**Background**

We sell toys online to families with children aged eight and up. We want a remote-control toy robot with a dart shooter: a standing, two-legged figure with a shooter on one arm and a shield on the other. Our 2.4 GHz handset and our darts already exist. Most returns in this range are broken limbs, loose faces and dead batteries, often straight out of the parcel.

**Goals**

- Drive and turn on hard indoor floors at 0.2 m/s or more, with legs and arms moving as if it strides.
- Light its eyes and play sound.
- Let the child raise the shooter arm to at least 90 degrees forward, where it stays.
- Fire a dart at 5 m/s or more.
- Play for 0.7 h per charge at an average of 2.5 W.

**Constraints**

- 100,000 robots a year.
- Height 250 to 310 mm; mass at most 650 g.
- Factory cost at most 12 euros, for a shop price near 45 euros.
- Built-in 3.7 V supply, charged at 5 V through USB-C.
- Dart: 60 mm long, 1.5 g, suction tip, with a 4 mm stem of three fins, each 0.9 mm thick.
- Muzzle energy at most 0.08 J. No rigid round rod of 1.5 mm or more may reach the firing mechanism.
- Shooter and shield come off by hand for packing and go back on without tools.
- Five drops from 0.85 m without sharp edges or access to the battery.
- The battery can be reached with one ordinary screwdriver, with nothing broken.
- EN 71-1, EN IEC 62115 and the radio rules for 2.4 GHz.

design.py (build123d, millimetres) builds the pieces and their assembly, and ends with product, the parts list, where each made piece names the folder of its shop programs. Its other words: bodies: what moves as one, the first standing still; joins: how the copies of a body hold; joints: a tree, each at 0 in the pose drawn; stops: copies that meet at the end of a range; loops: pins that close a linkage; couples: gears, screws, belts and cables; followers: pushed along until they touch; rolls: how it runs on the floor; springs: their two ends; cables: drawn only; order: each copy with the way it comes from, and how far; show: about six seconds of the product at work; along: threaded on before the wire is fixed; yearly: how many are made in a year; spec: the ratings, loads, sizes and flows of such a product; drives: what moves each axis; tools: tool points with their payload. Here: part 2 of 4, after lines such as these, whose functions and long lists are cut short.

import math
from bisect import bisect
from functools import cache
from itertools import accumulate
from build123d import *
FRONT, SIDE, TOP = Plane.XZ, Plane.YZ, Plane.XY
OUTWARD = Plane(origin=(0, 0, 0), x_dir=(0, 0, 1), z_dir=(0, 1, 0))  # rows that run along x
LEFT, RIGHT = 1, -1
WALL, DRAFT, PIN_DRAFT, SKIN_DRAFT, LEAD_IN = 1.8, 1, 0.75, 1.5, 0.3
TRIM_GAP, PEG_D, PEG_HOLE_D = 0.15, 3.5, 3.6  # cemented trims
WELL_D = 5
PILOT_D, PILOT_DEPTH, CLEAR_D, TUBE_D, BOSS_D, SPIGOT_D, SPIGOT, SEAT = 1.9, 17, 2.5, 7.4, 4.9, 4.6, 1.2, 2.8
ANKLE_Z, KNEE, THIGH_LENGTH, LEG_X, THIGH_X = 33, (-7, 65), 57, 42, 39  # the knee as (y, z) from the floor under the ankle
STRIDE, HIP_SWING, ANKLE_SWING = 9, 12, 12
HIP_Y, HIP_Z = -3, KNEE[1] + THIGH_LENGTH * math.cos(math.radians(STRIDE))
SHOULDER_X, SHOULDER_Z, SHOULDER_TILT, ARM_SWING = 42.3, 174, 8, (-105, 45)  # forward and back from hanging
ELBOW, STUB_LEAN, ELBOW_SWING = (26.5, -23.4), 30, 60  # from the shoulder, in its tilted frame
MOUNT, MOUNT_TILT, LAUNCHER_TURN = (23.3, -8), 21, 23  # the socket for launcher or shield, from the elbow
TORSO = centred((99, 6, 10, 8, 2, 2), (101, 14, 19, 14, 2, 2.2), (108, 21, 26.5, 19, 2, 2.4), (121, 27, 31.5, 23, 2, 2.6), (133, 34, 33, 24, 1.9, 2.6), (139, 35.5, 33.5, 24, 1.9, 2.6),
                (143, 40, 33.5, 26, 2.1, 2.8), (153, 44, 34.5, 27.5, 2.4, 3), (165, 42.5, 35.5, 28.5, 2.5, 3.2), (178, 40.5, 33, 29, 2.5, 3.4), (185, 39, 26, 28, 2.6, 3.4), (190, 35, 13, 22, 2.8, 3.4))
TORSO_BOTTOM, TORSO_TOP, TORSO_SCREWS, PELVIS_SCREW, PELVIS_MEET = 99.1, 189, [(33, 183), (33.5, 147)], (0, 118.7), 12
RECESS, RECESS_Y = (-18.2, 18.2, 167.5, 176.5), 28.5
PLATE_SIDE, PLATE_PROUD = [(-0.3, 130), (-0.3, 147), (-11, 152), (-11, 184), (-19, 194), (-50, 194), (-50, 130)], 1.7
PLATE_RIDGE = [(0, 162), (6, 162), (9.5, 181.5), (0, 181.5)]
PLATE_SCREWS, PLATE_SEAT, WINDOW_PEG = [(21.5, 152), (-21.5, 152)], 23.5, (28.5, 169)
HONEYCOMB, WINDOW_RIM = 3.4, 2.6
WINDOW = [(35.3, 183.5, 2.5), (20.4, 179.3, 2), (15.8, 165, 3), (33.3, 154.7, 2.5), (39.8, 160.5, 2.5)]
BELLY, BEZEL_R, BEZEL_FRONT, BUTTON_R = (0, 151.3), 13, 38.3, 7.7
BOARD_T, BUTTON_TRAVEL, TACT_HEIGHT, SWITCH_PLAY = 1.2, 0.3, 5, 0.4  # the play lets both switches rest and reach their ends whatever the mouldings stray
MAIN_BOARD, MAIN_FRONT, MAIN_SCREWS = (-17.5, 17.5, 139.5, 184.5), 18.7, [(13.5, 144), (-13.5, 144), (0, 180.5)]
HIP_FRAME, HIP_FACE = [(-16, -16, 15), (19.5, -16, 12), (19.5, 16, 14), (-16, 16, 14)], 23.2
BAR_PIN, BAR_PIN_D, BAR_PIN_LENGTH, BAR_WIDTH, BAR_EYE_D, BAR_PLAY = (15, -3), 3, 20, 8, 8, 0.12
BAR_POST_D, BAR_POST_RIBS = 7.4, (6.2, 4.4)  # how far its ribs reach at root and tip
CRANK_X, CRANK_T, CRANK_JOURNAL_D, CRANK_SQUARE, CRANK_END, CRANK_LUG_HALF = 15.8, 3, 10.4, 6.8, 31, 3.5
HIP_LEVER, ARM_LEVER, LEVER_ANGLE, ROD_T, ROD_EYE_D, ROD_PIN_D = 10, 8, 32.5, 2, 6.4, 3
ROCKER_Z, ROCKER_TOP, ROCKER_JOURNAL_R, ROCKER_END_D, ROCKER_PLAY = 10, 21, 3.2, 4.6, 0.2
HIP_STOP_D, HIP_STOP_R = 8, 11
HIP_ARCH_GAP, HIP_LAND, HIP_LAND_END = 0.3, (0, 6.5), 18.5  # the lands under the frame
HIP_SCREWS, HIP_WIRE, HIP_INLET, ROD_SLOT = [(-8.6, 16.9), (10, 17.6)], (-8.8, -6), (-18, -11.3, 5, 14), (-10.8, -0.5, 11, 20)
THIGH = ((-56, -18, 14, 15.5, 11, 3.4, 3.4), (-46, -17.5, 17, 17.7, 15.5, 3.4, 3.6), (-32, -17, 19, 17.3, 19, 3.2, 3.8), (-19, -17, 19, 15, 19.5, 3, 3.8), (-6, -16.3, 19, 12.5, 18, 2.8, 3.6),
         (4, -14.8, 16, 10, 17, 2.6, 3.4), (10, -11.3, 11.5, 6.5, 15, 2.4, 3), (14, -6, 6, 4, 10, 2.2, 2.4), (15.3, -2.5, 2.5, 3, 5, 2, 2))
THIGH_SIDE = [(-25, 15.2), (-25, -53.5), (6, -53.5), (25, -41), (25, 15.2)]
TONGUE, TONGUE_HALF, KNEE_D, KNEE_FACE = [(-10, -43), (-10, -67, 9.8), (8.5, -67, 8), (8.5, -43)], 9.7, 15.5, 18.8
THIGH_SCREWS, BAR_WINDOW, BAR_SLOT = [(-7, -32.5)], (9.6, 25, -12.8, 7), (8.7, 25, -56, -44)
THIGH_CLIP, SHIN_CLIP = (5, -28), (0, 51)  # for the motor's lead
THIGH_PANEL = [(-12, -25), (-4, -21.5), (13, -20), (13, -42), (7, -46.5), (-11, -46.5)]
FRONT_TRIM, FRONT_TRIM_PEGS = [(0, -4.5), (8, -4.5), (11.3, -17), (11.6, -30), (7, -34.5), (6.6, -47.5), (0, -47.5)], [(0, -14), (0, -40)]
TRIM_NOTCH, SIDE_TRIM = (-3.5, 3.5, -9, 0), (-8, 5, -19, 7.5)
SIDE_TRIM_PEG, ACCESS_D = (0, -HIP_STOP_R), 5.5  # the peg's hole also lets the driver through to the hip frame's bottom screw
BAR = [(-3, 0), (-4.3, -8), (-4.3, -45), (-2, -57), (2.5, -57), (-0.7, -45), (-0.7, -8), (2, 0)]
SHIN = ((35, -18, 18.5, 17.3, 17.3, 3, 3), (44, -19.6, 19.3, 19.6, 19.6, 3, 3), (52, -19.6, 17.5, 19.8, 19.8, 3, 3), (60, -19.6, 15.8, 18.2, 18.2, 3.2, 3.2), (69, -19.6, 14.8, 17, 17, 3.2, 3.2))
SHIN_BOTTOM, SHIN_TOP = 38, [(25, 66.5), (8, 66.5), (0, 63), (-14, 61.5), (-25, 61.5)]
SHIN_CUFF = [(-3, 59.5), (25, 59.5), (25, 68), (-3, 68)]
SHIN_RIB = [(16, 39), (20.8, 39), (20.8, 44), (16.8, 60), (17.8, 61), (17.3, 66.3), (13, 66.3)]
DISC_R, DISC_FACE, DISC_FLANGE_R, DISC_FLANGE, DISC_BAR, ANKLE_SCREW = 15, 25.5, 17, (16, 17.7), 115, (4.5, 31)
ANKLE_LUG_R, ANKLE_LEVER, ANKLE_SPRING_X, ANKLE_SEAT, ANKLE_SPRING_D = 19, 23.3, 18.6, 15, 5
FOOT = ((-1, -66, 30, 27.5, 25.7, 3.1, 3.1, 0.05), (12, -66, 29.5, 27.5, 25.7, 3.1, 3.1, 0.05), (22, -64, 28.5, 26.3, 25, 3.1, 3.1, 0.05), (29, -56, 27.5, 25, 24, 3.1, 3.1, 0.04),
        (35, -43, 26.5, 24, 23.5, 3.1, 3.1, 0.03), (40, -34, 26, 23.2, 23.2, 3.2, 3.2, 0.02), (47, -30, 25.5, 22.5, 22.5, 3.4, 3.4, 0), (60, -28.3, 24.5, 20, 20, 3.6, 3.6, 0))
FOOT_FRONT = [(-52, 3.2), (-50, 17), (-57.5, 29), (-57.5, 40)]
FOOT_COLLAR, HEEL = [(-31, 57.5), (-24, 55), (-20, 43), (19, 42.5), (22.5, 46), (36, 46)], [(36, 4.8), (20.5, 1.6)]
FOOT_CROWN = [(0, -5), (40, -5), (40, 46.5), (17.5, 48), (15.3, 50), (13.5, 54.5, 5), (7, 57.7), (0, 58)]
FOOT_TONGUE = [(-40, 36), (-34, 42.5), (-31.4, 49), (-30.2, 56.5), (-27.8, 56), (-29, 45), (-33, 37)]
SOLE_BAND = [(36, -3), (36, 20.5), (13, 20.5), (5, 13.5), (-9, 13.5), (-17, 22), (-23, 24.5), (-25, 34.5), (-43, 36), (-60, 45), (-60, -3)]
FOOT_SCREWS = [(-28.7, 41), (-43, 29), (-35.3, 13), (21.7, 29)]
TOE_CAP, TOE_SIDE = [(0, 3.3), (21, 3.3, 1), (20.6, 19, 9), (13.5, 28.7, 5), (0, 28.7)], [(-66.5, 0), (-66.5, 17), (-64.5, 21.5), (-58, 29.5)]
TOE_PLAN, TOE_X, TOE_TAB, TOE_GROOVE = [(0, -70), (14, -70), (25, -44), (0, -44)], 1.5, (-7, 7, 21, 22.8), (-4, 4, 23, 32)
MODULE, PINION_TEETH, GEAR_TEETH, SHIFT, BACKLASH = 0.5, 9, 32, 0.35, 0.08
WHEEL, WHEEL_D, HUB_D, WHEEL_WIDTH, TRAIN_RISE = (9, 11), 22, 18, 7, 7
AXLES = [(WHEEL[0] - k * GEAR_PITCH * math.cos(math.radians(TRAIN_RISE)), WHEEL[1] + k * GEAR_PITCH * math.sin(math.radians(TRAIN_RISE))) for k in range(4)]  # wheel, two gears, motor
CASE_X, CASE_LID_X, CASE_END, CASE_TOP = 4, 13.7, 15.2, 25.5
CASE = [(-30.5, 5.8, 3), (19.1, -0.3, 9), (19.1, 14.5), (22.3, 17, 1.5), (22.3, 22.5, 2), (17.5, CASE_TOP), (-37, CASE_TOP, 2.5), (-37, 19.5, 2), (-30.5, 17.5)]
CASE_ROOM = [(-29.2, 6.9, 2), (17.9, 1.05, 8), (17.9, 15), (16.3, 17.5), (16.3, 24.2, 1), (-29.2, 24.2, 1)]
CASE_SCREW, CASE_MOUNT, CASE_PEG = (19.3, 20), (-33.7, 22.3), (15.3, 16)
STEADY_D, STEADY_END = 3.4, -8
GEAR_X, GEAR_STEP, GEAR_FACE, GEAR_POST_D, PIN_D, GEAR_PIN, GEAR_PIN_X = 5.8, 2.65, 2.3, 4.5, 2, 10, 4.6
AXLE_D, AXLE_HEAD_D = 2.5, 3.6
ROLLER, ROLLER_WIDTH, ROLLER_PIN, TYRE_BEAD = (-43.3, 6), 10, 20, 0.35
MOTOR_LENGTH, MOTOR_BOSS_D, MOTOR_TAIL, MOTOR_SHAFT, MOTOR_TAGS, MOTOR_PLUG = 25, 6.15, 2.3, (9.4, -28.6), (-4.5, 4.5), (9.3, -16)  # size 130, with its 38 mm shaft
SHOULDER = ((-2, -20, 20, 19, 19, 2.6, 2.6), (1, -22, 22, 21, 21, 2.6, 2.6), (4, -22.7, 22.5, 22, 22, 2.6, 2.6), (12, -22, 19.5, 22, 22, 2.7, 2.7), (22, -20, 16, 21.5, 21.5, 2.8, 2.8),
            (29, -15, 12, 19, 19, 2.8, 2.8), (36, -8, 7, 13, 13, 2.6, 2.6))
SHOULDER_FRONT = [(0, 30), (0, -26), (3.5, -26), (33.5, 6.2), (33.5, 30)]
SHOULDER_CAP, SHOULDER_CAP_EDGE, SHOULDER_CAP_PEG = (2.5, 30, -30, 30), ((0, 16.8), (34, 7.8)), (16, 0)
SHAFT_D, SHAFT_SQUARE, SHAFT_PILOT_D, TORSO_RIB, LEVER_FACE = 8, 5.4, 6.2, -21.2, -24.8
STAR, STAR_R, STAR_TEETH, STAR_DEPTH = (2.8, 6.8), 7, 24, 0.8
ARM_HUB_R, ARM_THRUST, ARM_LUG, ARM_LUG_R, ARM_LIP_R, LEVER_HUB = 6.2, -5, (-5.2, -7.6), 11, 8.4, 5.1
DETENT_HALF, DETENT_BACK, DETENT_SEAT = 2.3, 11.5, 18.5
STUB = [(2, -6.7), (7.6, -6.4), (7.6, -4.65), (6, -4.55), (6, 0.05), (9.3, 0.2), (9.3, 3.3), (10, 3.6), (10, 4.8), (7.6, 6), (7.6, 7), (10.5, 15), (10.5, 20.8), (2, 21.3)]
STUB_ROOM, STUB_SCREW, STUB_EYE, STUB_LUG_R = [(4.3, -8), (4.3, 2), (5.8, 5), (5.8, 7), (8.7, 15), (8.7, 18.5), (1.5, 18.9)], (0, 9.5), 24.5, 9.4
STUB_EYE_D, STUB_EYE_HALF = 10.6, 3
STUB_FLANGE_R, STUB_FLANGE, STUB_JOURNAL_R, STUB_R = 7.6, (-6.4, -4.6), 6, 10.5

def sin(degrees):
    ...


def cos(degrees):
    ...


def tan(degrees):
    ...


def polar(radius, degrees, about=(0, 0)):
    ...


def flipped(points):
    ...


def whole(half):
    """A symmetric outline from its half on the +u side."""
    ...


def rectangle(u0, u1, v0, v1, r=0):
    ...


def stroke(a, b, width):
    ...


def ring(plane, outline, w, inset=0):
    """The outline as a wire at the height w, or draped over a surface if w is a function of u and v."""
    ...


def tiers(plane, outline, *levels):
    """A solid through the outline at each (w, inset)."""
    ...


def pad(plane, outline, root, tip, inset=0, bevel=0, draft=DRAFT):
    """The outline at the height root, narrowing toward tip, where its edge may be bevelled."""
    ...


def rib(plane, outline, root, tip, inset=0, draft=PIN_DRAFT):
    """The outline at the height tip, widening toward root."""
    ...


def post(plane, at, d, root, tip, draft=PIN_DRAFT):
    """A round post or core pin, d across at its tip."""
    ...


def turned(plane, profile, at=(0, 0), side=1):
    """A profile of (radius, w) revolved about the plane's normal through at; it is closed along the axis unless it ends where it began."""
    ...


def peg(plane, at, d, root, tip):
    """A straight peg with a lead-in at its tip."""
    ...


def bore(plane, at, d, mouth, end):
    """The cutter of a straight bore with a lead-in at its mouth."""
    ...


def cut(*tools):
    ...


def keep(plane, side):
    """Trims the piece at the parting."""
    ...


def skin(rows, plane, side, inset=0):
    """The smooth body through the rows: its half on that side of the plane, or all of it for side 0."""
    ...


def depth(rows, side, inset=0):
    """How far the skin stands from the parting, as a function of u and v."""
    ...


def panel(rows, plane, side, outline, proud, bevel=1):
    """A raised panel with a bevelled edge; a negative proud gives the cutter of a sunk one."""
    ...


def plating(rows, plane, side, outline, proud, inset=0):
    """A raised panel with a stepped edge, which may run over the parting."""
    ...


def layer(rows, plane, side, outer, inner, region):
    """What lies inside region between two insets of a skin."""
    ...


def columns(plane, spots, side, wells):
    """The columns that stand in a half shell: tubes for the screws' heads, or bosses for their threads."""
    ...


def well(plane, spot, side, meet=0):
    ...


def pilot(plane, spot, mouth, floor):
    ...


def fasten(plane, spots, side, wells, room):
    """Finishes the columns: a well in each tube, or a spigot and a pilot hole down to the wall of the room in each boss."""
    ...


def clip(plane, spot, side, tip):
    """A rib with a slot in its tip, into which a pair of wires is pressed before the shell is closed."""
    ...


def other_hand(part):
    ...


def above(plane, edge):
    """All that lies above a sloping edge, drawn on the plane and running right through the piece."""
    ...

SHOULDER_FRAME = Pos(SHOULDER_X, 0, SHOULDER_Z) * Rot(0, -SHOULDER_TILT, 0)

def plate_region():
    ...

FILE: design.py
def make_chest_plate():
    with BuildPart() as plate:
        add(plate_region() & skin(TORSO, FRONT, 1, -PLATE_PROUD))
        add(panel(TORSO, FRONT, 1, whole(PLATE_RIDGE), PLATE_PROUD + 0.7, 0.6))
        add([plating(TORSO, FRONT, 1, window, PLATE_PROUD + 0.6, -WINDOW_RIM) & plate_region() for window in (WINDOW, flipped(WINDOW))])
        add(turned(FRONT, [(BEZEL_R, 28), (BEZEL_R - 0.2, BEZEL_FRONT - 1.8), (BEZEL_R - 1, BEZEL_FRONT - 1), (10.6, BEZEL_FRONT - 0.8), (10, BEZEL_FRONT)], BELLY))
        add([pad(FRONT, stroke(polar(10, turn, BELLY), polar(BEZEL_R - 0.4, turn, BELLY), 7), 35, BEZEL_FRONT - 0.3) for turn in (90, 210, 330)])
        cut(skin(TORSO, FRONT, 1, -TRIM_GAP), turned(FRONT, [(9.7, 25), (9.6, BEZEL_FRONT - 1.7 + SWITCH_PLAY), (BUTTON_R + 0.2, BEZEL_FRONT - 1.7 + SWITCH_PLAY), (BUTTON_R + 0.2, 42)], BELLY))
        cut(*[pad(FRONT, window, 5, 45, -0.2) for window in (WINDOW, flipped(WINDOW))])
        add([post(FRONT, spot, BOSS_D, 40, PLATE_SEAT) & skin(TORSO, FRONT, 1, -PLATE_PROUD / 2) for spot in PLATE_SCREWS])
        cut(*[pilot(FRONT, spot, PLATE_SEAT, PLATE_SEAT + 7.3) for spot in PLATE_SCREWS])
    return plate.part


@cache
def make_left_window():
    field = Face(ring(TOP, WINDOW, 0, 1.6))
    cells = [(WINDOW_PEG[0] + HONEYCOMB * (i + j / 2), WINDOW_PEG[1] + HONEYCOMB * j * sin(60)) for i in range(-6, 7) for j in range(-5, 6)]
    floor, dimples = depth(TORSO, 1, -PLATE_PROUD + 0.4), []
    for x, z in filter(field.is_inside, cells):
        middle, across, up = floor(x, z), (floor(x + 1, z) - floor(x - 1, z)) / 2, (floor(x, z + 1) - floor(x, z - 1)) / 2
        corners = [polar(HONEYCOMB * 0.44, 30 + 60 * k) for k in range(6)]
        dimples.append(Solid.extrude(Face(Wire.make_polygon([(x + u, -middle - across * u - up * v, z + v) for u, v in corners])), (0, -5, 0)))
    with BuildPart() as window:
        add(layer(TORSO, FRONT, 1, -PLATE_PROUD + 0.2, -TRIM_GAP, pad(FRONT, WINDOW, 19.7, 45, 0.15)))
        cut(*dimples)
        add(peg(FRONT, WINDOW_PEG, PEG_D, 40, 23.5) & skin(TORSO, FRONT, 1, -PLATE_PROUD / 2))
    return window.part


def make_right_window():
    return other_hand(make_left_window())


def make_belly_button():
    """Smoked like the visor and frosted inside, so that the three LEDs behind it make it glow."""
    seat, tip = BEZEL_FRONT - 1.7, MAIN_FRONT + TACT_HEIGHT
    with BuildPart() as button:
        with BuildSketch(Plane.XY):
            with BuildLine():
                Polyline((BUTTON_R - 0.1, -BEZEL_FRONT), (BUTTON_R, -seat), (9.3, -seat), (9.3, 1.2 - seat), (6.3, 1.2 - seat), (6.2, -seat - 0.6), (1.8, -seat - 1.2), (1.6, -tip), (0, -tip), (0, -BEZEL_FRONT - 1.4), (1, -BEZEL_FRONT - 1.4))
                RadiusArc((1, -BEZEL_FRONT - 1.4), (BUTTON_R - 0.1, -BEZEL_FRONT), -19)
            make_face()
        revolve(axis=Axis.Y)
    return button.part


def make_slider():
    """The knob over the switch's lever; its plate stays behind the wall."""
    back = RECESS_Y - WALL - 0.1
    with BuildPart() as slider:
        add(pad(FRONT, rectangle(-7, 7, -4, 4, 1), 1.2 - back, -back))
        add(pad(FRONT, rectangle(-4, 4, -3, 3), -back, -RECESS_Y - 2))
        add(pad(FRONT, rectangle(-1.3, 1.3, -2.8, 2.8), -RECESS_Y - 2, -RECESS_Y - 3.8, bevel=0.5))
        cut(pad(FRONT, rectangle(-1.05, 1.05, -1.05, 1.05), 2 - back, -back - 2.9, draft=0))
    return slider.part


# ---------------------------------------------------------------- Hip frame and linkage

ROD_X, ROCKER_REACH = CRANK_X + CRANK_T + 0.2, CRANK_X + CRANK_T / 2
HIP_PIN = polar(HIP_LEVER, 180 - LEVER_ANGLE)
ARM_PIN = polar(ARM_LEVER, -LEVER_ANGLE)
LUG_HALF, STOP_D = 2, 3
HIP_STOP_TURN = HIP_SWING + math.degrees(math.asin((CRANK_LUG_HALF + HIP_STOP_D / 2) / HIP_STOP_R))
CRANK_LUG = -90 - STRIDE + HIP_STOP_TURN  # the lower stop lies behind the left thigh's access hole
LOW_STOP, REAR_STOP = (polar(HIP_STOP_R, CRANK_LUG + way * HIP_STOP_TURN) for way in (-1, 1))
BAR_POST_END = LEG_X - BAR_WIDTH / 2 - 0.2
BAR_PIN_X = LEG_X + BAR_WIDTH / 2 - BAR_PIN_LENGTH


def stop_pegs(d, radius, middle, swing, about=(0, 0)):
    """Where two pegs stand that a lug meets at the ends of its swing."""
    return [polar(radius, middle + way * (swing + math.degrees(math.asin((LUG_HALF + d / 2) / radius))), about) for way in (1, -1)]


def hip_form(side, inset=0):
    return pad(SIDE, HIP_FRAME, -2 * side, (HIP_FACE - inset) * side, inset - 0.05)


def hip_notches(side):
    """Holes on the seam: the rocker's bearing, the torso's column and the motor wires."""
    column = (0, PELVIS_SCREW[1] - HIP_Z)
    return [post(TOP, (0, 0), 2 * ROCKER_JOURNAL_R + ROCKER_PLAY, 12, 25, 0), post(FRONT, column, TUBE_D + 1.1, -12, -25, 0), post(FRONT, column, SPIGOT_D + 0.35, 12, 20, 0),
            pad(SIDE, rectangle(*HIP_INLET), -2 * side, 7.5 * side)]


def rod_slot(side):
    return pad(SIDE, rectangle(*ROD_SLOT), (ROD_X - 0.4) * side, (HIP_FACE + 2) * side, draft=0)


def bar_post(side):
    """The ribbed post that carries the leg bar's steel pin."""
    (y, z), root = BAR_PIN, HIP_FACE - 1
    ribs = [ring(SIDE, rectangle(y - half, y + half, z - reach, z + reach), x * side) for x, half, reach in zip((root, BAR_POST_END - 0.5), (1.25, 1), BAR_POST_RIBS)]
    return [post(SIDE, BAR_PIN, BAR_POST_D, root * side, BAR_POST_END * side, 1.5), Solid.make_loft(ribs, ruled=True)]


def hip_land(side):
    """It slides onto the lower lip of the torso's arch, and keeps the torso from rolling about its screw column."""
    (front, back), sole = HIP_LAND, HIP_FRAME[0][1] - HIP_ARCH_GAP
    return pad(SIDE, [(front - 3, sole + 1.2), (front, sole), (back, sole), (back + 3, sole + 1.2)], -2 * side, HIP_LAND_END * side, -HIP_LAND_END * tan(0.5), draft=0.5)


def hip_frame(side):
    """Half of the box that carries a leg. Two screws hold its top and one its bottom, in a column that is also a stop of the stride; all but its rim and the bar's post is hidden."""
    face, press = CRANK_X + CRANK_T, (BAR_PIN_D - 0.05) / 2
    pin_seat = [(press, BAR_PIN_X), (press, BAR_PIN_X + 5), (press + 0.06, BAR_POST_END - LEAD_IN), (press + 0.06 + 1.5 * LEAD_IN, BAR_POST_END + LEAD_IN / 2)]
    stands = [post(SIDE, spot, d, HIP_FACE * side, (face + 0.1) * side) for spot, d in (((0, 0), CRANK_JOURNAL_D + 2.6), (BAR_PIN, BAR_POST_D))]
    stands += [post(SIDE, spot, HIP_STOP_D - 2 * (face - tip) * tan(PIN_DRAFT), HIP_FACE * side, tip * side) for spot, tip in ((LOW_STOP, -3), (REAR_STOP, CRANK_X))]
    stands += [rib(SIDE, stroke((0, 0), spot, 4), HIP_FACE * side, (face + 0.4) * side) for spot in (LOW_STOP, REAR_STOP)]
    stands += [rib(SIDE, stroke(REAR_STOP, polar(9, 0, REAR_STOP), 1.8), HIP_FACE * side, (CRANK_X + 0.3) * side)]
    with BuildPart() as frame:
        add(hip_form(side))
        add(post(TOP, (0, 0), 2 * (ROCKER_JOURNAL_R + WALL + 0.2), 15, ROCKER_TOP, 0))
        add([post(SIDE, spot, TUBE_D if side > 0 else 6, -2 * side, (SEAT if side > 0 else 7.5) * side) for spot in HIP_SCREWS])
        add(bar_post(side))
        add(hip_land(side))
        cut(hip_form(side, WALL).cut(*stands))
        keep(SIDE, side)
        cut(*hip_notches(side), rod_slot(side), post(SIDE, REAR_STOP, 3.8, 30 * side, (CRANK_X + WALL) * side))
        cut(turned(SIDE, pin_seat, BAR_PIN, side), post(SIDE, BAR_PIN, BAR_PIN_D, face * side, (BAR_PIN_X - WALL) * side))
        cut(bore(SIDE, (0, 0), CRANK_JOURNAL_D + 0.28, (face + 0.1) * side, 30 * side), post(SIDE, HIP_WIRE, 5, 10 * side, 30 * side, 0))  # the second passes the motor's plug
        if side > 0:
            cut(*[well(SIDE, spot, side) & post(SIDE, spot, 9, -2, HIP_FACE + 1, 0) for spot in HIP_SCREWS + [LOW_STOP]])
        else:
            add([post(SIDE, spot, SPIGOT_D, -0.5, SPIGOT, 1.5) for spot in HIP_SCREWS + [LOW_STOP]])
            cut(*[pilot(SIDE, spot, SPIGOT, -6.3) for spot in HIP_SCREWS + [LOW_STOP]], post(SIDE, LOW_STOP, 4, -30, -6.3 - WALL))
    return frame.part


def make_left_hip_frame():
    return hip_frame(LEFT)


def make_right_hip_frame():
    return hip_frame(RIGHT)


@cache
def make_left_hip_crank():
    """The thigh's journal, with a fork for the rocker, a pin for the arm rod and a stop lug."""
    face, shoulder = CRANK_X + CRANK_T, HIP_FACE + 0.2
    with BuildPart() as crank:
        with BuildSketch(SIDE.offset(CRANK_X)):
            Circle(6.4)
            Polygon(*whole([(4, 0), (6, ROCKER_Z - 3), (6, ROCKER_Z - 0.5), (4.3, ROCKER_Z + 2.6)]), align=None)
            with Locations(Pos(*HIP_PIN) * Rot(0, 0, -LEVER_ANGLE) * Pos(HIP_LEVER / 2, 0)):
                SlotCenterToCenter(HIP_LEVER, 5.4)
            Rectangle(HIP_LEVER, 2 * CRANK_LUG_HALF, rotation=CRANK_LUG, align=(Align.MIN, Align.CENTER))
            with Locations((0, ROCKER_Z + 2.3)):
                SlotCenterToCenter(5, ROCKER_END_D + ROCKER_PLAY, rotation=90, mode=Mode.SUBTRACT)
        extrude(amount=CRANK_T)
        add([post(SIDE, (0, 0), CRANK_JOURNAL_D, face, shoulder, 0.5), peg(SIDE, HIP_PIN, ROD_PIN_D, face, ROD_X + ROD_T)])
        add(pad(SIDE, rectangle(-CRANK_SQUARE / 2, CRANK_SQUARE / 2, -CRANK_SQUARE / 2, CRANK_SQUARE / 2, 0.5), shoulder, CRANK_END, bevel=0.3, draft=0.5))
        cut(post(SIDE, (0, 0), 4.7, CRANK_X - 1, CRANK_END - 1.6, 0.5), post(SIDE, (0, 0), CLEAR_D, CRANK_X, CRANK_END + 1, 0))
    return crank.part


def make_right_hip_crank():
    return other_hand(make_left_hip_crank())


def rocker_core(start, end):
    """The hole that cores out the rocker's journal."""
    return post(TOP, (0, 0), 2.5 + 2 * (start - ROCKER_Z) * tan(PIN_DRAFT), end, start)


def make_rocker(cored=True):
    """A beam, widest at its journal, whose barrel ends lie in the forks of both cranks, so that one leg falls back as the other advances."""
    end, journal, collar = ROCKER_END_D / 2, ROCKER_JOURNAL_R, ROCKER_JOURNAL_R + 1.1
    arm = [(3.5, 5.6, 2), (CRANK_X - 0.5, end - 0.15, 1.9), (ROCKER_REACH, end, 1.95), (CRANK_X + CRANK_T - 0.1, end - 0.2, 1.8)]  # x, half width, half height
    sections = [Wire.make_ellipse(wide, high, Plane((x, 0, ROCKER_Z), x_dir=(0, 1, 0), z_dir=(1, 0, 0))) for x, wide, high in flipped(arm) + arm]
    with BuildPart() as rocker:
        add(Solid.make_loft(sections, ruled=True))
        add(turned(TOP, [(journal, ROCKER_Z), (journal, ROCKER_Z + 2.7), (collar, ROCKER_Z + 2.8), (collar, 13.95), (journal, 14.05), (journal, ROCKER_TOP + 0.05), (collar, ROCKER_TOP + 0.1), (collar, ROCKER_TOP + 1.4), (0, ROCKER_TOP + 1.5)]))
        if cored:
            cut(rocker_core(0, 2 * ROCKER_TOP))
    return rocker.part


def arm_pin(link):
    """Where the left arm lever's pin stands in the rod's plane when the shoulder shaft is turned by link."""
    return (SHOULDER_FRAME * Rot(link, 0, 0) * Pos(LEVER_FACE + 1.8, *ARM_PIN)).position


def hip_pin(swing):
    return (Pos(0, HIP_Y, HIP_Z) * Rot(swing, 0, 0) * Pos(ROD_X + ROD_T / 2, *HIP_PIN)).position


ROD_LENGTH = round((arm_pin(0) - hip_pin(0)).length, 1)


def link_angle(swing):
    """The turn of the shoulder shaft that the rod gives for a swing of the hip: about 1.25 times as much, the other way."""
    low, high = -30, 30
    for _ in range(30):
        middle = (low + high) / 2
        low, high = (middle, high) if (arm_pin(middle) - hip_pin(swing)).length < ROD_LENGTH else (low, middle)
    return low


def make_arm_rod():
    with BuildPart() as rod:
        with BuildSketch():
            with Locations((ROD_LENGTH / 2, 0)):
                Rectangle(ROD_LENGTH, 3.8)
            with Locations((0, 0), (ROD_LENGTH, 0)):
                Circle(ROD_EYE_D / 2)
            Circle(ROD_PIN_D / 2 + 0.12, mode=Mode.SUBTRACT)
            with Locations((ROD_LENGTH, 0)):
                Circle(ROD_PIN_D / 2 + 0.25, mode=Mode.SUBTRACT)  # loose: this pin leans with the shoulder
        extrude(amount=ROD_T / 2, both=True)
    return rod.part


def square(size):
    return rectangle(-size / 2, size / 2, -size / 2, size / 2, 0.4)


def make_arm_lever():
    """It is pressed onto the shaft's square once arm and legs lie in the torso, and its pin then enters the rod's eye. Drawn with its pin toward +y."""
    seat = SHAFT_SQUARE - 0.05
    with BuildPart() as lever:
        with BuildSketch(SIDE.offset(LEVER_FACE)):
            Circle(6)
            with Locations((ARM_LEVER / 2, 0)):
                SlotCenterToCenter(ARM_LEVER, 5.6)
        extrude(amount=-2.5)
        add([post(SIDE, (0, 0), 10.4, LEVER_FACE - 2, LEVER_FACE - LEVER_HUB), peg(SIDE, (ARM_LEVER, 0), ROD_PIN_D, LEVER_FACE, TORSO_RIB - 0.3)])
        cut(tiers(SIDE, square(seat), (LEVER_FACE + LEAD_IN, -2 * LEAD_IN), (LEVER_FACE - LEAD_IN, 0), (LEVER_FACE - 6, 5.7 * tan(0.5))))
    return lever.part


# ---------------------------------------------------------------- Thigh

THIGH_KNEE = (0, -THIGH_LENGTH)
THIGH_FLAT = HIP_FACE + 0.2 - THIGH_X


@cache
def thigh_form(side, inset=0):
    body = skin(THIGH, SIDE, side, inset) & pad(SIDE, THIGH_SIDE, -2 * side, 30 * side, inset)
    reliefs = [post(SIDE, THIGH_KNEE, KNEE_D + 0.8 + 2 * inset, 30 * side, -3 * side)] + [post(SIDE, (0, 0), 43 + 2 * inset, -30, THIGH_FLAT + inset, 10)] * (side < 0)
    return body.cut(*reliefs).fuse(pad(SIDE, TONGUE, -(0.5 + inset) * side, LEG_X - THIGH_X + (TONGUE_HALF - inset) * side, inset))


def thigh_notches(side):
    """Openings for the leg bar at hip and knee, and holes on the seam for the front trim's pegs."""
    outer = LEG_X - THIGH_X + BAR_WIDTH / 2 + 0.3
    window = pad(SIDE, rectangle(*BAR_WINDOW, 2), -2, outer) if side > 0 else rib(SIDE, rectangle(*BAR_WINDOW, 2), -25, 2, draft=1)
    return [window, pad(SIDE, rectangle(*BAR_SLOT), -2 * side, outer if side > 0 else -5)] + [post(FRONT, spot, PEG_HOLE_D, 12, 22, 0) for spot in FRONT_TRIM_PEGS]


@cache
def thigh_half(side):
    room, end = thigh_form(side, WALL), CRANK_END - THIGH_X
    stands = columns(SIDE, THIGH_SCREWS, side, side < 0) + [post(SIDE, THIGH_KNEE, 11, 30 * side, -3 * side)] + [post(SIDE, (0, 0), 11.6, -30, end), clip(SIDE, THIGH_CLIP, -1, 1.8)] * (side < 0)
    with BuildPart() as thigh:
        add(thigh_form(side))
        if side > 0:
            add(panel(THIGH, SIDE, 1, THIGH_PANEL, 0.8))
        cut(room.cut(*stands))
        keep(SIDE, side)
        cut(*thigh_notches(side), post(SIDE, THIGH_KNEE, TUBE_D + 0.2, 20 * side, -side, 0.8), post(SIDE, SIDE_TRIM_PEG, ACCESS_D, 5 * side, 25 * side, 0))
        if side > 0:
            add(post(SIDE, (0, 0), 5.6, 10.2, end))  # takes the hip crank's screw
            cut(pilot(SIDE, (0, 0), end, 9))
        else:
            cut(pad(SIDE, square(CRANK_SQUARE + 0.1), THIGH_FLAT - 0.5, end + 0.5, draft=0.5), post(SIDE, HIP_WIRE, 7, -25, -10, 0))
        fasten(SIDE, THIGH_SCREWS, side, side < 0, room)
    return thigh.part


def make_left_thigh_outer():
    return thigh_half(1)


def make_left_thigh_inner():
    return thigh_half(-1)


def make_right_thigh_outer():
    return other_hand(thigh_half(1))


def make_right_thigh_inner():
    return other_hand(thigh_half(-1))


@cache
def make_left_front_trim():
    with BuildPart() as trim:
        add(layer(THIGH, SIDE, 0, -2.3, -TRIM_GAP, tiers(FRONT, whole(FRONT_TRIM), (8, 0.7), (17.3, 0.9), (21, 4))))
        cut(pad(FRONT, rectangle(*TRIM_NOTCH), 25, 10) - skin(THIGH, SIDE, 0, -1.6))
        add([peg(FRONT, spot, PEG_D, 18.3, 13.8) for spot in FRONT_TRIM_PEGS])
    return trim.part


def make_right_front_trim():
    return other_hand(make_left_front_trim())


@cache
def make_left_side_trim():
    with BuildPart() as trim:
        add(layer(THIGH, SIDE, 1, -1.3, -TRIM_GAP, pad(SIDE, rectangle(*SIDE_TRIM, 6.3), 3, 20, draft=2)))
        add((peg(SIDE, SIDE_TRIM_PEG, ACCESS_D - 0.1, 20, 10) - post(SIDE, SIDE_TRIM_PEG, ACCESS_D - 2.5, 9, 21)) & skin(THIGH, SIDE, 1, -0.7))
    return trim.part


def make_right_side_trim():
    return other_hand(make_left_side_trim())


def make_leg_bar():
    """With the thigh it makes a parallelogram that keeps the shin upright."""
    radius = (BAR_PIN_D + BAR_PLAY) / 2
    hole = [(radius, 0), (radius + 0.04, BAR_WIDTH / 2 - LEAD_IN), (radius + 0.04 + 2 * LEAD_IN, BAR_WIDTH / 2 + LEAD_IN)]
    with BuildPart() as bar:
        with BuildSketch(SIDE):
            Polygon(*BAR, align=None)
            with Locations((0, 0), THIGH_KNEE):
                Circle(BAR_EYE_D / 2)
        extrude(amount=BAR_WIDTH / 2, both=True, taper=DRAFT)
        cut(*[turned(SIDE, [(r, -x) for r, x in hole[:0:-1]] + hole, spot) for spot in ((0, 0), THIGH_KNEE)])
    return bar.part


# ---------------------------------------------------------------- Shin

ANKLE, ANKLE_PIN = (0, ANKLE_Z), (0, ANKLE_Z - ANKLE_LEVER)
SHIN_PIN = (KNEE[0] + BAR_PIN[0], KNEE[1] + BAR_PIN[1])

@cache
def shin_form(side, inset=0):
    bottom = SHIN_BOTTOM - 6 * inset
    body = skin(SHIN, SIDE, side, inset) if inset else skin(SHIN, SIDE, side) + plating(SHIN, SIDE, side, SHIN_CUFF, 0.9)
    body &= pad(SIDE, [(-25, bottom), (25, bottom), *SHIN_TOP], -2 * side, 30 * side, inset)
    if inset:
        return body.fuse(turned(SIDE, [(DISC_R - inset + 0.2, -2), (DISC_R - inset - 0.2, DISC_FACE - 2.2 - inset / 2), (DISC_R - inset - 1.3, DISC_FACE - 0.5 - inset)], ANKLE, side))
    disc = [(DISC_FLANGE_R, DISC_FLANGE[0]), (DISC_FLANGE_R, DISC_FLANGE[1]), (DISC_R, DISC_FLANGE[1]), (DISC_R - 0.1, DISC_FACE - 2.2), (DISC_R - 1.8, DISC_FACE), (DISC_R - 3, DISC_FACE), (DISC_R - 3.3, DISC_FACE - 0.5)]
    ramp = [(-side, bottom + 0.2), (DISC_FLANGE[1] * side, bottom - 1.1), (DISC_FLANGE[1] * side, 60), (-side, 60)]  # the skirt runs out into the flange
    skirt = post(SIDE, ANKLE, 2 * DISC_FLANGE_R + 0.1, -0.5 * side, (DISC_FLANGE[0] + 0.8) * side) & pad(FRONT, ramp, -25, 25, draft=0)
    return body.fuse(turned(SIDE, disc, ANKLE, side), skirt)


def knee_slot(side):
    """The opening between the knee bosses, for the thigh's tongue and the leg bar."""
    return pad(SIDE, [(-17.7, 58), (13.2, 58), (13.2, 76), (-17.7, 76)], -2 * side, (TONGUE_HALF + 0.25) * side, draft=0.6)


@cache
def shin_half(side):
    room, fork, pocket = shin_form(side, WALL), TONGUE_HALF + 0.25, post(SIDE, KNEE, KNEE_D - 3.6, 5 * side, (KNEE_FACE - 2.1) * side)
    boss = [(KNEE_D / 2, fork - 2), (KNEE_D / 2 - 0.15, KNEE_FACE - 1.6), (KNEE_D / 2 - 1.6, KNEE_FACE), (4.6, KNEE_FACE), (4.3, KNEE_FACE - 0.5), (3.7, KNEE_FACE - 0.5), (3.4, KNEE_FACE)]
    with BuildPart() as shin:
        add(shin_form(side))
        add([turned(SIDE, boss, KNEE, side), pad(SIDE, SHIN_RIB, -1.5 * side, 5.5 * side, bevel=0.8)])
        add(pad(SIDE, stroke(polar(DISC_R - 2.8, DISC_BAR, ANKLE), polar(DISC_R - 2.8, DISC_BAR + 180, ANKLE), 2.2), (DISC_FACE - 1) * side, (DISC_FACE - 0.05) * side, bevel=0.3))
        add(pad(SIDE, rectangle(-LUG_HALF, LUG_HALF, ANKLE_Z - ANKLE_LUG_R - 1.5, ANKLE_Z - DISC_R), DISC_FLANGE[0] * side, DISC_FLANGE[1] * side, draft=0))  # stop lug
        cut(room, pocket)
        add(post(SIDE, ANKLE_SCREW, BOSS_D if side > 0 else TUBE_D, (DISC_FACE - 1) * side, -side, 0.6))
        keep(SIDE, side)
        cut(knee_slot(side))
        add([post(SIDE, KNEE, TUBE_D, (KNEE_FACE - 1.5) * side, 0, 0.6), post(SIDE, SHIN_PIN, 2 * BAR_PIN_D, 20 * side, (BAR_WIDTH / 2 + 0.2) * side) & skin(SHIN, SIDE, side, WALL / 2)])
        add(rib(SIDE, stroke(SHIN_PIN, polar(4.4, 42, SHIN_PIN), 3), 20 * side, (fork + 0.3) * side) & skin(SHIN, SIDE, side, WALL / 2))  # ties the pin's boss to the corner
        cut(bore(SIDE, SHIN_PIN, BAR_PIN_D - 0.03, (BAR_WIDTH / 2 + 0.2) * side, (BAR_PIN_LENGTH / 2 + 0.2) * side), post(SIDE, SHIN_PIN, 2.3, BAR_PIN_LENGTH / 2 * side, 14.3 * side))
        fasten(SIDE, [KNEE, ANKLE_SCREW], side, side < 0, Compound([room, pocket]))
    return shin.part


def shin(side, hand):
    """The half toward +x has the clip for the motor's lead, and its stop lug goes on to a pin that stands between the ankle springs."""
    with BuildPart() as half:
        add(shin_half(side))
        if side == hand:
            add(clip(SIDE, SHIN_CLIP, side, 0.5) & skin(SHIN, SIDE, side, WALL / 2))
            with BuildSketch(SIDE.offset(DISC_FLANGE[0] * side)):
                with Locations((0, (ANKLE_PIN[1] + ANKLE_Z - ANKLE_LUG_R) / 2)):
                    SlotCenterToCenter(ANKLE_LEVER - ANKLE_LUG_R, 2 * LUG_HALF, rotation=90)
            extrude(amount=(DISC_FLANGE[1] - DISC_FLANGE[0]) * side)
            add(post(SIDE, ANKLE_PIN, 2 * LUG_HALF - 0.15, (DISC_FLANGE[1] - 0.2) * side, (ANKLE_SPRING_X + ANKLE_SPRING_D / 2) * side))
    return half.part if hand == LEFT else other_hand(half.part)


def make_left_shin_outer():
    return shin(1, LEFT)


def make_left_shin_inner():
    return shin(-1, LEFT)


def make_right_shin_outer():
    return shin(1, RIGHT)


def make_right_shin_inner():
    return shin(-1, RIGHT)


# ---------------------------------------------------------------- Foot


@cache
def foot_form(side, inset=0):
    collar = [(-57.5, 70), (36, 70)] if inset else FOOT_COLLAR
    body = skin(FOOT, SIDE, side, inset) if inset else skin(FOOT, SIDE, side) + plating(FOOT, SIDE, side, SOLE_BAND, 0.8)
    body &= pad(SIDE, [*HEEL, *FOOT_FRONT, *collar], -2 * side, 40 * side, inset, draft=0.7)
    return body if inset else body & pad(FRONT, whole(FOOT_CROWN), -40, 70, draft=0)


def foot_notches(side):
    """Openings on the seam: the heel's notch, the roller's window and the slot for the toe cap's tab."""
    x0, x1, z0, z1 = TOE_TAB
    return [pad(SIDE, rectangle(15, 35, 37.5, 55), -2 * side, 6.5 * side), pad(SIDE, rectangle(ROLLER[0] - 6.5, ROLLER[0] + 6.8, -2, 7), -2 * side, (ROLLER_WIDTH / 2 + 0.3) * side),
            pad(SIDE, rectangle(-60, -48, z0 - 0.05, z1 + 0.05), -2 * side, (x1 + 0.05) * side + TOE_X, draft=0)]


def sole_window(side, geared):
    return pad(SIDE, rectangle(-20.5 if geared else WHEEL[0] - 10, WHEEL[0] + 10.5, -2, 6), -2 * side, (CASE_END + 0.3 if geared else WHEEL_WIDTH / 2 + 0.8) * side)


@cache
def foot_half(side):
    room, face = foot_form(side, WALL), DISC_FLANGE[1] + 0.2
    pin_hole = [(PIN_D / 2 + 0.1, 4), (PIN_D / 2 + 0.04, ROLLER_PIN / 2 + 0.2), (0.8, ROLLER_PIN / 2 + 0.2), (0.72, 17)]
    stands = columns(SIDE, FOOT_SCREWS, side, side < 0) + [post(SIDE, ROLLER, 4.6, 40 * side, (ROLLER_WIDTH / 2 + 0.3) * side)]
    stands += [post(SIDE, ANKLE, 2 * DISC_FLANGE_R, 40 * side, face * side) & pad(SIDE, rectangle(-25, 25, 10, 37), 0, 45 * side, draft=0)]
    for y, z in stop_pegs(STOP_D, ANKLE_LUG_R, -90, ANKLE_SWING, ANKLE):
        stands += [post(SIDE, (y, z), STOP_D, 40 * side, DISC_FLANGE[0] * side, 0.5), rib(SIDE, stroke((y, z), (0.85 * y, ANKLE_Z + 0.85 * (z - ANKLE_Z)), STOP_D - 0.4), 40 * side, face * side)]
    with BuildPart() as foot:
        add(foot_form(side))
        add([pad(SIDE, FOOT_TONGUE, -1.5 * side, 8.5 * side, bevel=1), pad(SIDE, rectangle(25.2, 28.8, 0.55, 5, 0.9), -1.5 * side, 2.2 * side)])  # tongue and heel peg
        cut(room.cut(*stands), post(SIDE, ANKLE, 2 * DISC_FLANGE_R + 0.8, 10 * side, face * side))
        keep(SIDE, side)
        cut(*foot_notches(side), post(SIDE, ANKLE, 2 * DISC_R + 0.3, 40 * side, 16 * side, 1), turned(SIDE, pin_hole, ROLLER, side))
        fasten(SIDE, FOOT_SCREWS, side, side < 0, room)
        if side < 0:  # the instep's well opens forward, beside the tongue
            cut(rib(SIDE, stroke(FOOT_SCREWS[0], polar(5, 148, FOOT_SCREWS[0]), WELL_D - 0.8), -20, -8.7, draft=1.5))
    return foot.part


def spring_pockets(side):
    """A seat, a roof and cradles for each of the two ankle springs, which lie end to end along the foot; the gear lid closes their open side."""
    reach, sole = ANKLE_SPRING_D / 2 + 0.35, 3.2
    low, high, mouth = ANKLE_PIN[1] - reach, ANKLE_PIN[1] + reach, (CASE_END + 0.4) * side
    seat = [(ANKLE_SEAT + 0.1, sole), (ANKLE_SEAT + 1.6, sole), (ANKLE_SEAT + 1.6, high + 1.7), (7.2, high + 1.7), (7.2, high), (ANKLE_SEAT + 0.1, high)]
    ribs = [(seat, mouth)] + [(rectangle(y - 0.65, y + 0.65, sole, low), mouth) for y in (4, 10)]
    ribs += [(rectangle(y - 0.55, y + 0.55, sole + 0.2, high + 0.8), (ANKLE_SPRING_X + reach) * side) for y in (4, 10)]
    return [rib(SIDE, shape, 30 * side, tip, draft=0.6) for outline, tip in ribs for shape in (outline, flipped(outline))]


def foot(side, hand):
    """Both feet take the same drive, gears toward +x: that half carries the case and the ankle springs, the other one the motor's tail and the case's steady pin."""
    geared, wall, tail = side == hand, skin(FOOT, SIDE, side, WALL / 2), MOTOR_LENGTH - CASE_X
    with BuildPart() as half:
        add(foot_half(side))
        cut(sole_window(side, geared))
        if geared:
            add([stand & wall for stand in spring_pockets(side) + [post(SIDE, spot, 5.6, 35 * side, CASE_END * side) for spot in (CASE_MOUNT, CASE_PEG)]])
            cut(pilot(SIDE, CASE_MOUNT, CASE_END * side, (CASE_END + 6) * side), post(SIDE, CASE_PEG, 3.1, 14 * side, (CASE_END + 3.5) * side))
        else:
            add(turned(SIDE, [(5.1, tail + 0.1), (6.3, tail + 0.1), (6.5, 32), (4.95, 32), (5.1, tail + 0.1)], AXLES[3], side) & wall)
            cut(turned(SIDE, [(5.16, tail), (5.12, tail + MOTOR_TAIL + 0.3), (2.1, tail + MOTOR_TAIL + 0.3), (2, 0.4 - MOTOR_SHAFT[1] - CASE_X)], AXLES[3], side))  # room for the motor's tail and shaft
            add(post(SIDE, CASE_SCREW, STEADY_D + 2.8, 30 * side, (WHEEL_WIDTH / 2 + 0.8) * side) & wall)
            cut(bore(SIDE, CASE_SCREW, STEADY_D + 0.2, (WHEEL_WIDTH / 2 + 0.8) * side, (2 - STEADY_END) * side))
    return half.part if hand == LEFT else other_hand(half.part)


def make_left_foot_outer():
    return foot(1, LEFT)


def make_left_foot_inner():
    return foot(-1, LEFT)


def make_right_foot_outer():
    return foot(1, RIGHT)


def make_right_foot_inner():
    return foot(-1, RIGHT)


def toe_form(inset=0):
    rear = [(y - 0.1, z) for y, z in FOOT_FRONT[:3]] if not inset else [(-40, 0), (-40, 40)]
    side_view = [(rear[0][0] - 0.5, 0), *rear[1:], (-57.6, 40), *TOE_SIDE[::-1]]
    return tiers(FRONT, whole(TOE_CAP), (48, inset), (58, inset + 0.2), (64.5, inset + 1.4), (67, inset + 4.2)) & pad(SIDE, side_view, -30, 30, inset, draft=0) & pad(TOP, whole(TOE_PLAN), 0, 40, inset, draft=0)


def make_toe_cap():
    with BuildPart() as cap:
        add(toe_form())
        add(pad(FRONT, [(-7.5, 4.8), (7.5, 4.8), (6, 14.5), (-6, 14.5)], 61, 67.2, bevel=0.5))
        cut(toe_form(WALL), pad(FRONT, [(-4.2, 3), (4.2, 3), (3.8, 11.5), (-3.8, 11.5)], 66.6, 68, draft=0), pad(FRONT, rectangle(*TOE_GROOVE), 68, 50) - toe_form(0.5))
        add(rib(FRONT, rectangle(*TOE_TAB), 63, 49, 0.05, 0.6) & toe_form(WALL / 2))
    return cap.part


# ---------------------------------------------------------------- Foot drive


def spur(teeth, shift, tip, turn=0):
    """An involute gear's face on SIDE, with a tooth toward +y unless it is turned."""
    pitch = MODULE * teeth / 2
    base, root = pitch * cos(20), pitch - MODULE * (1.25 - shift)
    involute = lambda r: math.degrees(math.tan(a := math.acos(min(base / r, 1))) - a)
    half = lambda r: math.degrees((MODULE * (math.pi / 2 + 2 * shift * tan(20)) - BACKLASH / 2) / (2 * pitch)) + involute(pitch) - involute(r)
    low, edges = max(base, root + 0.05), []
    for k in range(teeth):
        at = lambda r, way, k=k: Vector(0, *polar(r, turn + 360 * k / teeth + way * half(r)))
        flank = [low, (low + tip) / 2, tip]
        edges += [Edge.make_line(at(root, -1), at(low, -1)), Edge.make_three_point_arc(*[at(r, -1) for r in flank]), Edge.make_line(at(tip, -1), at(tip, 1)),
                  Edge.make_three_point_arc(*[at(r, 1) for r in flank[::-1]]), Edge.make_line(at(low, 1), at(root, 1)), Edge.make_line(at(root, 1), at(root, -1, k + 1))]
    return Face(Wire(edges))


def pinion_face():
    return spur(PINION_TEETH, SHIFT, MODULE * (PINION_TEETH / 2 + 1.1))


def gear_face():
    return spur(GEAR_TEETH, -SHIFT, MODULE * (GEAR_TEETH / 2 + 1 - SHIFT), 180 / GEAR_TEETH)


def make_pinion():
    with BuildPart() as pinion:
        extrude(pinion_face(), GEAR_FACE + 1.7, dir=(1, 0, 0))
        cut(bore(SIDE, (0, 0), PIN_D - 0.05, 0, 10))
    return pinion.part


def make_double_gear():
    with BuildPart() as gear:
        extrude(gear_face(), GEAR_FACE, dir=(1, 0, 0))
        extrude(pinion_face(), GEAR_STEP + GEAR_FACE + 0.1, dir=(1, 0, 0))
        cut(bore(SIDE, (0, 0), PIN_D + 0.12, 0, 10))
    return gear.part


def make_axle_gear():
    with BuildPart() as gear:
        extrude(gear_face(), GEAR_FACE, dir=(1, 0, 0))
        cut(bore(SIDE, (0, 0), AXLE_D - 0.05, GEAR_FACE, -5))
    return gear.part


def pin_seats():
    """The gears' pins lie captive between shoulders in case and lid."""
    low, high = GEAR_PIN_X - 0.04, GEAR_PIN_X + GEAR_PIN + 0.04
    return [turned(SIDE, [(0.55, CASE_X - 1), (0.55, low), (PIN_D / 2 + 0.02, low), (PIN_D / 2 + 0.02, high), (0.55, high), (0.55, CASE_END + 1)], spot) for spot in AXLES[1:3]]


def make_gear_case():
    floor, motor = CASE_X + 1.6, AXLES[3]
    cheeks = [stroke(polar(6, 90 - TRAIN_RISE, middle), polar(6, 270 - TRAIN_RISE, middle), 1.5) for middle in (polar(8.3, -TRAIN_RISE, motor), polar(8.3, 180 - TRAIN_RISE, motor))]
    second, axle_gear = GEAR_X + GEAR_STEP, GEAR_X + 2 * GEAR_STEP
    with BuildPart() as case:
        add(pad(SIDE, CASE, CASE_LID_X, CASE_X))
        add([pad(SIDE, outline, CASE_LID_X, -4, draft=0.55) for outline in cheeks])  # the motor's cradle
        add(post(SIDE, CASE_SCREW, STEADY_D - 0.05, CASE_X, STEADY_END, 0.5))  # steady pin, into the other half of the foot
        cut(pad(SIDE, CASE_ROOM, CASE_LID_X + 0.5, floor))
        add(post(SIDE, AXLES[1], GEAR_POST_D, floor, second - 0.15) - post(SIDE, AXLES[2], MODULE * (GEAR_TEETH + 2.3), CASE_LID_X, CASE_X))  # posts under the upper gears, relieved for the teeth beside them
        add(post(SIDE, WHEEL, AXLE_D + 2.8, floor, axle_gear - 0.15) - pad(SIDE, stroke(polar(-0.3, -TRAIN_RISE, WHEEL), AXLES[1], 8), CASE_LID_X, second - 0.2))
        cut(bore(SIDE, motor, MOTOR_BOSS_D + 0.12, CASE_X, 7), post(SIDE, WHEEL, AXLE_D + 0.15, 3, CASE_LID_X, 0), *pin_seats())
        cut(post(SIDE, CASE_MOUNT, CLEAR_D - 0.1, 15, 3), pilot(SIDE, CASE_SCREW, CASE_LID_X, floor))
    return case.part


def make_gear_lid():
    with BuildPart() as lid:
        add(pad(SIDE, CASE, CASE_LID_X, CASE_END))
        add([peg(SIDE, CASE_PEG, 2.9, CASE_END, CASE_END + 3), post(SIDE, AXLES[2], GEAR_POST_D, CASE_LID_X, GEAR_X + GEAR_STEP + GEAR_FACE + 0.25)])
        cut(bore(SIDE, WHEEL, AXLE_HEAD_D + 0.15, CASE_LID_X, 16), *pin_seats(), *[post(SIDE, spot, CLEAR_D, 13, 16, 0) for spot in (CASE_SCREW, CASE_MOUNT)])
    return lid.part


AXLE_X = GEAR_X + 2 * GEAR_STEP + GEAR_FACE
AXLE_HEAD, AXLE_STEP, AXLE_LENGTH = CASE_END - AXLE_X, AXLE_X - CASE_X - 0.2, AXLE_X + WHEEL_WIDTH / 2
AXLE = [(0, -AXLE_LENGTH), (PIN_D / 2 - 0.3, -AXLE_LENGTH), (PIN_D / 2, 0.5 - AXLE_LENGTH), (PIN_D / 2, -AXLE_STEP - 0.4), (AXLE_D / 2, -AXLE_STEP), (AXLE_D / 2, 0),
        (AXLE_HEAD_D / 2, 0), (AXLE_HEAD_D / 2, AXLE_HEAD - 0.2), (AXLE_HEAD_D / 2 - 0.2, AXLE_HEAD), (0, AXLE_HEAD)]


def make_axle():
    """Headed from wire; along z, with the head's underside at 0. The gear is pressed on against the head, which runs in the lid; the wheel's knurl is on the thin end, and clears gear and bearing."""
    with BuildPart() as axle:
        with BuildSketch(Plane.XZ):
            Polygon(*AXLE, align=None)
        revolve(axis=Axis.Z)
    return axle.part


def spool(radius, half, hole, hub, *crown):
    """A rim on a web and a hub, about x."""
    with BuildPart() as wheel:
        with BuildSketch(Plane.XY):
            Polygon((0, hole / 2), (hub - LEAD_IN, hole / 2), (hub, hole / 2 + LEAD_IN), (hub, 2.3), (0.8, 2.4), (0.8, radius - 1.5), (half, radius - 1.4), (half, radius - LEAD_IN), *crown, align=None)
            mirror(about=Plane.YZ)
        revolve(axis=Axis.X)
    return wheel.part


def make_wheel():
    return spool(HUB_D / 2, WHEEL_WIDTH / 2, PIN_D - 0.05, CASE_X - 0.2, (WHEEL_WIDTH / 2 - LEAD_IN, HUB_D / 2), (0.8, HUB_D / 2), (0, HUB_D / 2 + TYRE_BEAD))


def make_roller():
    return spool(ROLLER[1], ROLLER_WIDTH / 2 - 0.3, PIN_D + 0.15, ROLLER_WIDTH / 2, (ROLLER_WIDTH / 2 - 0.3 - LEAD_IN, ROLLER[1] - 0.05), (0, ROLLER[1]))


def make_tyre():
    """It is stretched onto the wheel, and its groove takes the wheel's bead."""
    inside = HUB_D / 2 - 0.2
    with BuildPart() as tyre:
        with BuildSketch(SIDE):
            Circle(WHEEL_D / 2)
            Circle(inside, mode=Mode.SUBTRACT)
            with PolarLocations(WHEEL_D / 2, 24, 7.5):
                Circle(0.5, mode=Mode.SUBTRACT)
        extrude(amount=WHEEL_WIDTH / 2, both=True)
        cut(turned(SIDE, [(inside - TYRE_BEAD, -1.6), (inside + TYRE_BEAD, 0), (inside - TYRE_BEAD, 1.6)]))
    return tyre.part


# ---------------------------------------------------------------- Shoulder

STUB_FRAME = Pos(ELBOW[0], 0, ELBOW[1]) * Rot(0, -STUB_LEAN, 0)
SHOULDER_SCREW = polar(STUB_EYE, 90 + STUB_LEAN, ELBOW)
SHOULDER_RIB = STAR[1] + 0.2
DETENT_X = sum(STAR) / 2


@cache
def shoulder_form(side, inset=0):
    return skin(SHOULDER, OUTWARD, -side, inset) & pad(FRONT, SHOULDER_FRONT, -2 * side, 30 * side, inset, draft=0.7)


def shoulder_notches():
    """Holes on the seam: the shaft's two bearings, the upper arm's socket and the cap's peg."""
    socket = post(TOP, (0, 0), 2 * STUB_R + 0.2, 4, STUB[-1][1] + 0.1, 0).moved(STUB_FRAME)
    return [post(SIDE, (0, 0), SHAFT_D + 0.7, ARM_LUG[1] - 1, STAR[0], 0), post(SIDE, (0, 0), SHAFT_PILOT_D + 0.25, STAR[1], SHOULDER_RIB + 2, 0), socket, post(TOP, SHOULDER_CAP_PEG, PEG_HOLE_D, 12, 25, 0)]


def arm_lug():
    """It lies behind the torso's bearing, keeps the arm in, and meets the torso's stops at both ends of the swing."""
    width = 90 - ARM_SWING[1]
    sector = lambda radius, turn: revolve(Face(Wire.make_polygon([(x, 0, -r) for x, r in ((ARM_LUG[0], 3), (ARM_LUG[0] - 0.1, radius), (ARM_LUG[1] + 0.2, radius), (ARM_LUG[1] + 0.1, 3))])), Axis.X, turn, mode=Mode.PRIVATE)
    return [sector(ARM_LUG_R, width), sector(ARM_LIP_R, 88)]


@cache
def shoulder_half(side):
    room = shoulder_form(side, WALL)
    stands = columns(FRONT, [SHOULDER_SCREW], side, side < 0)
    stands += [rib(FRONT, outline, 30 * side, -3 * side, draft=0.5) for outline in (rectangle(SHOULDER_RIB + 0.1, SHOULDER_RIB + 1.5, -5, 30), rectangle(-1, STAR[0] - 0.3, -8, 8))]
    if side > 0:  # the detent's channel and seat
        stands += [rib(FRONT, rectangle(1, SHOULDER_RIB + 1, way * (DETENT_HALF + 0.2), way * (DETENT_HALF + 1.6)), 30, STAR_R + 0.3, draft=0.5) for way in (1, -1)]
        stands += [rib(FRONT, rectangle(1.5, SHOULDER_RIB + 0.8, -3, 3), 30, DETENT_SEAT)]
    with BuildPart() as shoulder:
        add(shoulder_form(side))
        add(turned(SIDE, [(ARM_HUB_R, 1), (ARM_HUB_R, ARM_LUG[1]), (3, ARM_LUG[1] - 0.06)]))  # the hub that runs in the torso
        if side < 0:
            add(arm_lug())
        cut(room.cut(*stands))
        keep(FRONT, side)
        cut(*shoulder_notches())
        add(post(FRONT, SHOULDER_SCREW, BOSS_D if side > 0 else TUBE_D, 13 * side, 0, 0.7))
        add([rib(FRONT, stroke(polar(2, STUB_LEAN + turn, SHOULDER_SCREW), polar(reach, STUB_LEAN + turn, SHOULDER_SCREW), 1.3), 30 * side, (STUB_EYE_HALF - 0.04) * side, draft=0.5) & shoulder_form(side, WALL / 2)
             for turn, reach in ((0, STUB_EYE_D / 2), (90, STUB_EYE_D / 2), (180, 7.2))])  # the screw clamps the upper arm's eye between these ribs
        fasten(FRONT, [SHOULDER_SCREW], side, side < 0, room)
    return shoulder.part


def make_left_shoulder_front():
    return shoulder_half(1)


def make_left_shoulder_back():
    return shoulder_half(-1)


def make_right_shoulder_front():
    return other_hand(shoulder_half(1))


def make_right_shoulder_back():
    return other_hand(shoulder_half(-1))


def make_shoulder_cap():
    with BuildPart() as cap:
        add(pad(TOP, rectangle(*SHOULDER_CAP), 3, 28, draft=9) & skin(SHOULDER, OUTWARD, 0, -2))
        add(pad(TOP, rectangle(7, 27.5, -12, 12, 5), 9, 26, draft=14) & skin(SHOULDER, OUTWARD, 0, -2.8))
        add(above(FRONT, SHOULDER_CAP_EDGE), mode=Mode.INTERSECT)
        cut(skin(SHOULDER, OUTWARD, 0, -TRIM_GAP))
        add(peg(TOP, SHOULDER_CAP_PEG, PEG_D, 19.6, 14.5))
    return cap.part


def make_shoulder_shaft():
    """The linkage turns it; its star wheel takes the arm along, and clicks when the arm is moved by hand or held. It has no stop, so the linkage never bears more than the detent's 0.1 N m."""
    step, end = 360 / STAR_TEETH, LEVER_FACE - LEVER_HUB + 0.2
    with BuildPart() as shaft:
        with BuildSketch(SIDE.offset(STAR[0])):
            Polygon(*[polar(STAR_R - STAR_DEPTH * (k % 2), k * step / 2) for k in range(2 * STAR_TEETH)], align=None)
        extrude(amount=STAR[1] - STAR[0])
        add([post(SIDE, (0, 0), SHAFT_D, STAR[0], LEVER_FACE, 0.5), post(SIDE, (0, 0), SHAFT_PILOT_D, STAR[1], SHOULDER_RIB + 1.6)])
        add(pad(SIDE, square(SHAFT_SQUARE), LEVER_FACE, end, bevel=0.3, draft=0.5))
        cut(post(SIDE, (0, 0), 3.5, 10, end + 9.5, 0.5), post(SIDE, (0, 0), 2.4, end - 1, end + 8, 0.5))
    return shaft.part


def make_detent():
    """Along y, with its nose in a notch of the star wheel."""
    nose, half = STAR_R - STAR_DEPTH + 0.25, (STAR[1] - STAR[0]) / 2 - 0.05
    with BuildPart() as detent:
        with BuildSketch(SIDE):
            Polygon((-nose, 0.15), (-nose - 1.1, 1), (-nose - 1.1, DETENT_HALF), (-DETENT_BACK, DETENT_HALF), (-DETENT_BACK, 0), (-nose, 0), align=None)
            mirror(about=Plane.XZ)
        extrude(amount=half, both=True)
        add(peg(FRONT, (0, 0), 2.6, DETENT_BACK, DETENT_BACK + 2.5))
    return detent.part


# ---------------------------------------------------------------- Upper arm and forearm

STUB_LUG_HALF = (STUB_FLANGE_R + 0.5) * sin(90 - ELBOW_SWING)


def stub_half(side):
    room = turned(TOP, STUB_ROOM)
    with BuildPart() as stub:
        add(turned(TOP, STUB))
        add(post(FRONT, (0, STUB_EYE), STUB_EYE_D, -side, STUB_EYE_HALF * side))  # eye on the shoulder's screw column
        if side > 0:
            add(rib(FRONT, rectangle(-STUB_LUG_HALF, STUB_LUG_HALF, *STUB_FLANGE), 5, STUB_LUG_R, 0.1) & post(TOP, (0, 0), 2 * STUB_LUG_R, -8, 0, 0))  # stop lug
        cut(room.cut(*columns(FRONT, [STUB_SCREW], side, side < 0)))
        keep(FRONT, side)
        cut(bore(FRONT, (0, STUB_EYE), (BOSS_D if side > 0 else TUBE_D) + 0.4, STUB_EYE_HALF * side, -side))
        if side < 0:
            cut(post(FRONT, (0, STUB_EYE), TUBE_D + 0.6, -15, -STUB_EYE_HALF))  # room for the shoulder's screw tube
        fasten(FRONT, [STUB_SCREW], side, side < 0, room)
    return stub.part


def make_upper_arm_front():
    return stub_half(1)


def make_upper_arm_back():
    return stub_half(-1)


ELBOW_LEAN = STUB_LEAN + SHOULDER_TILT
MOUNT_FRAME = Pos(MOUNT[0], 0, MOUNT[1]) * Rot(0, -MOUNT_TILT, 0)


def at_elbow(shape):
    return shape.moved(Rot(0, -ELBOW_LEAN, 0))
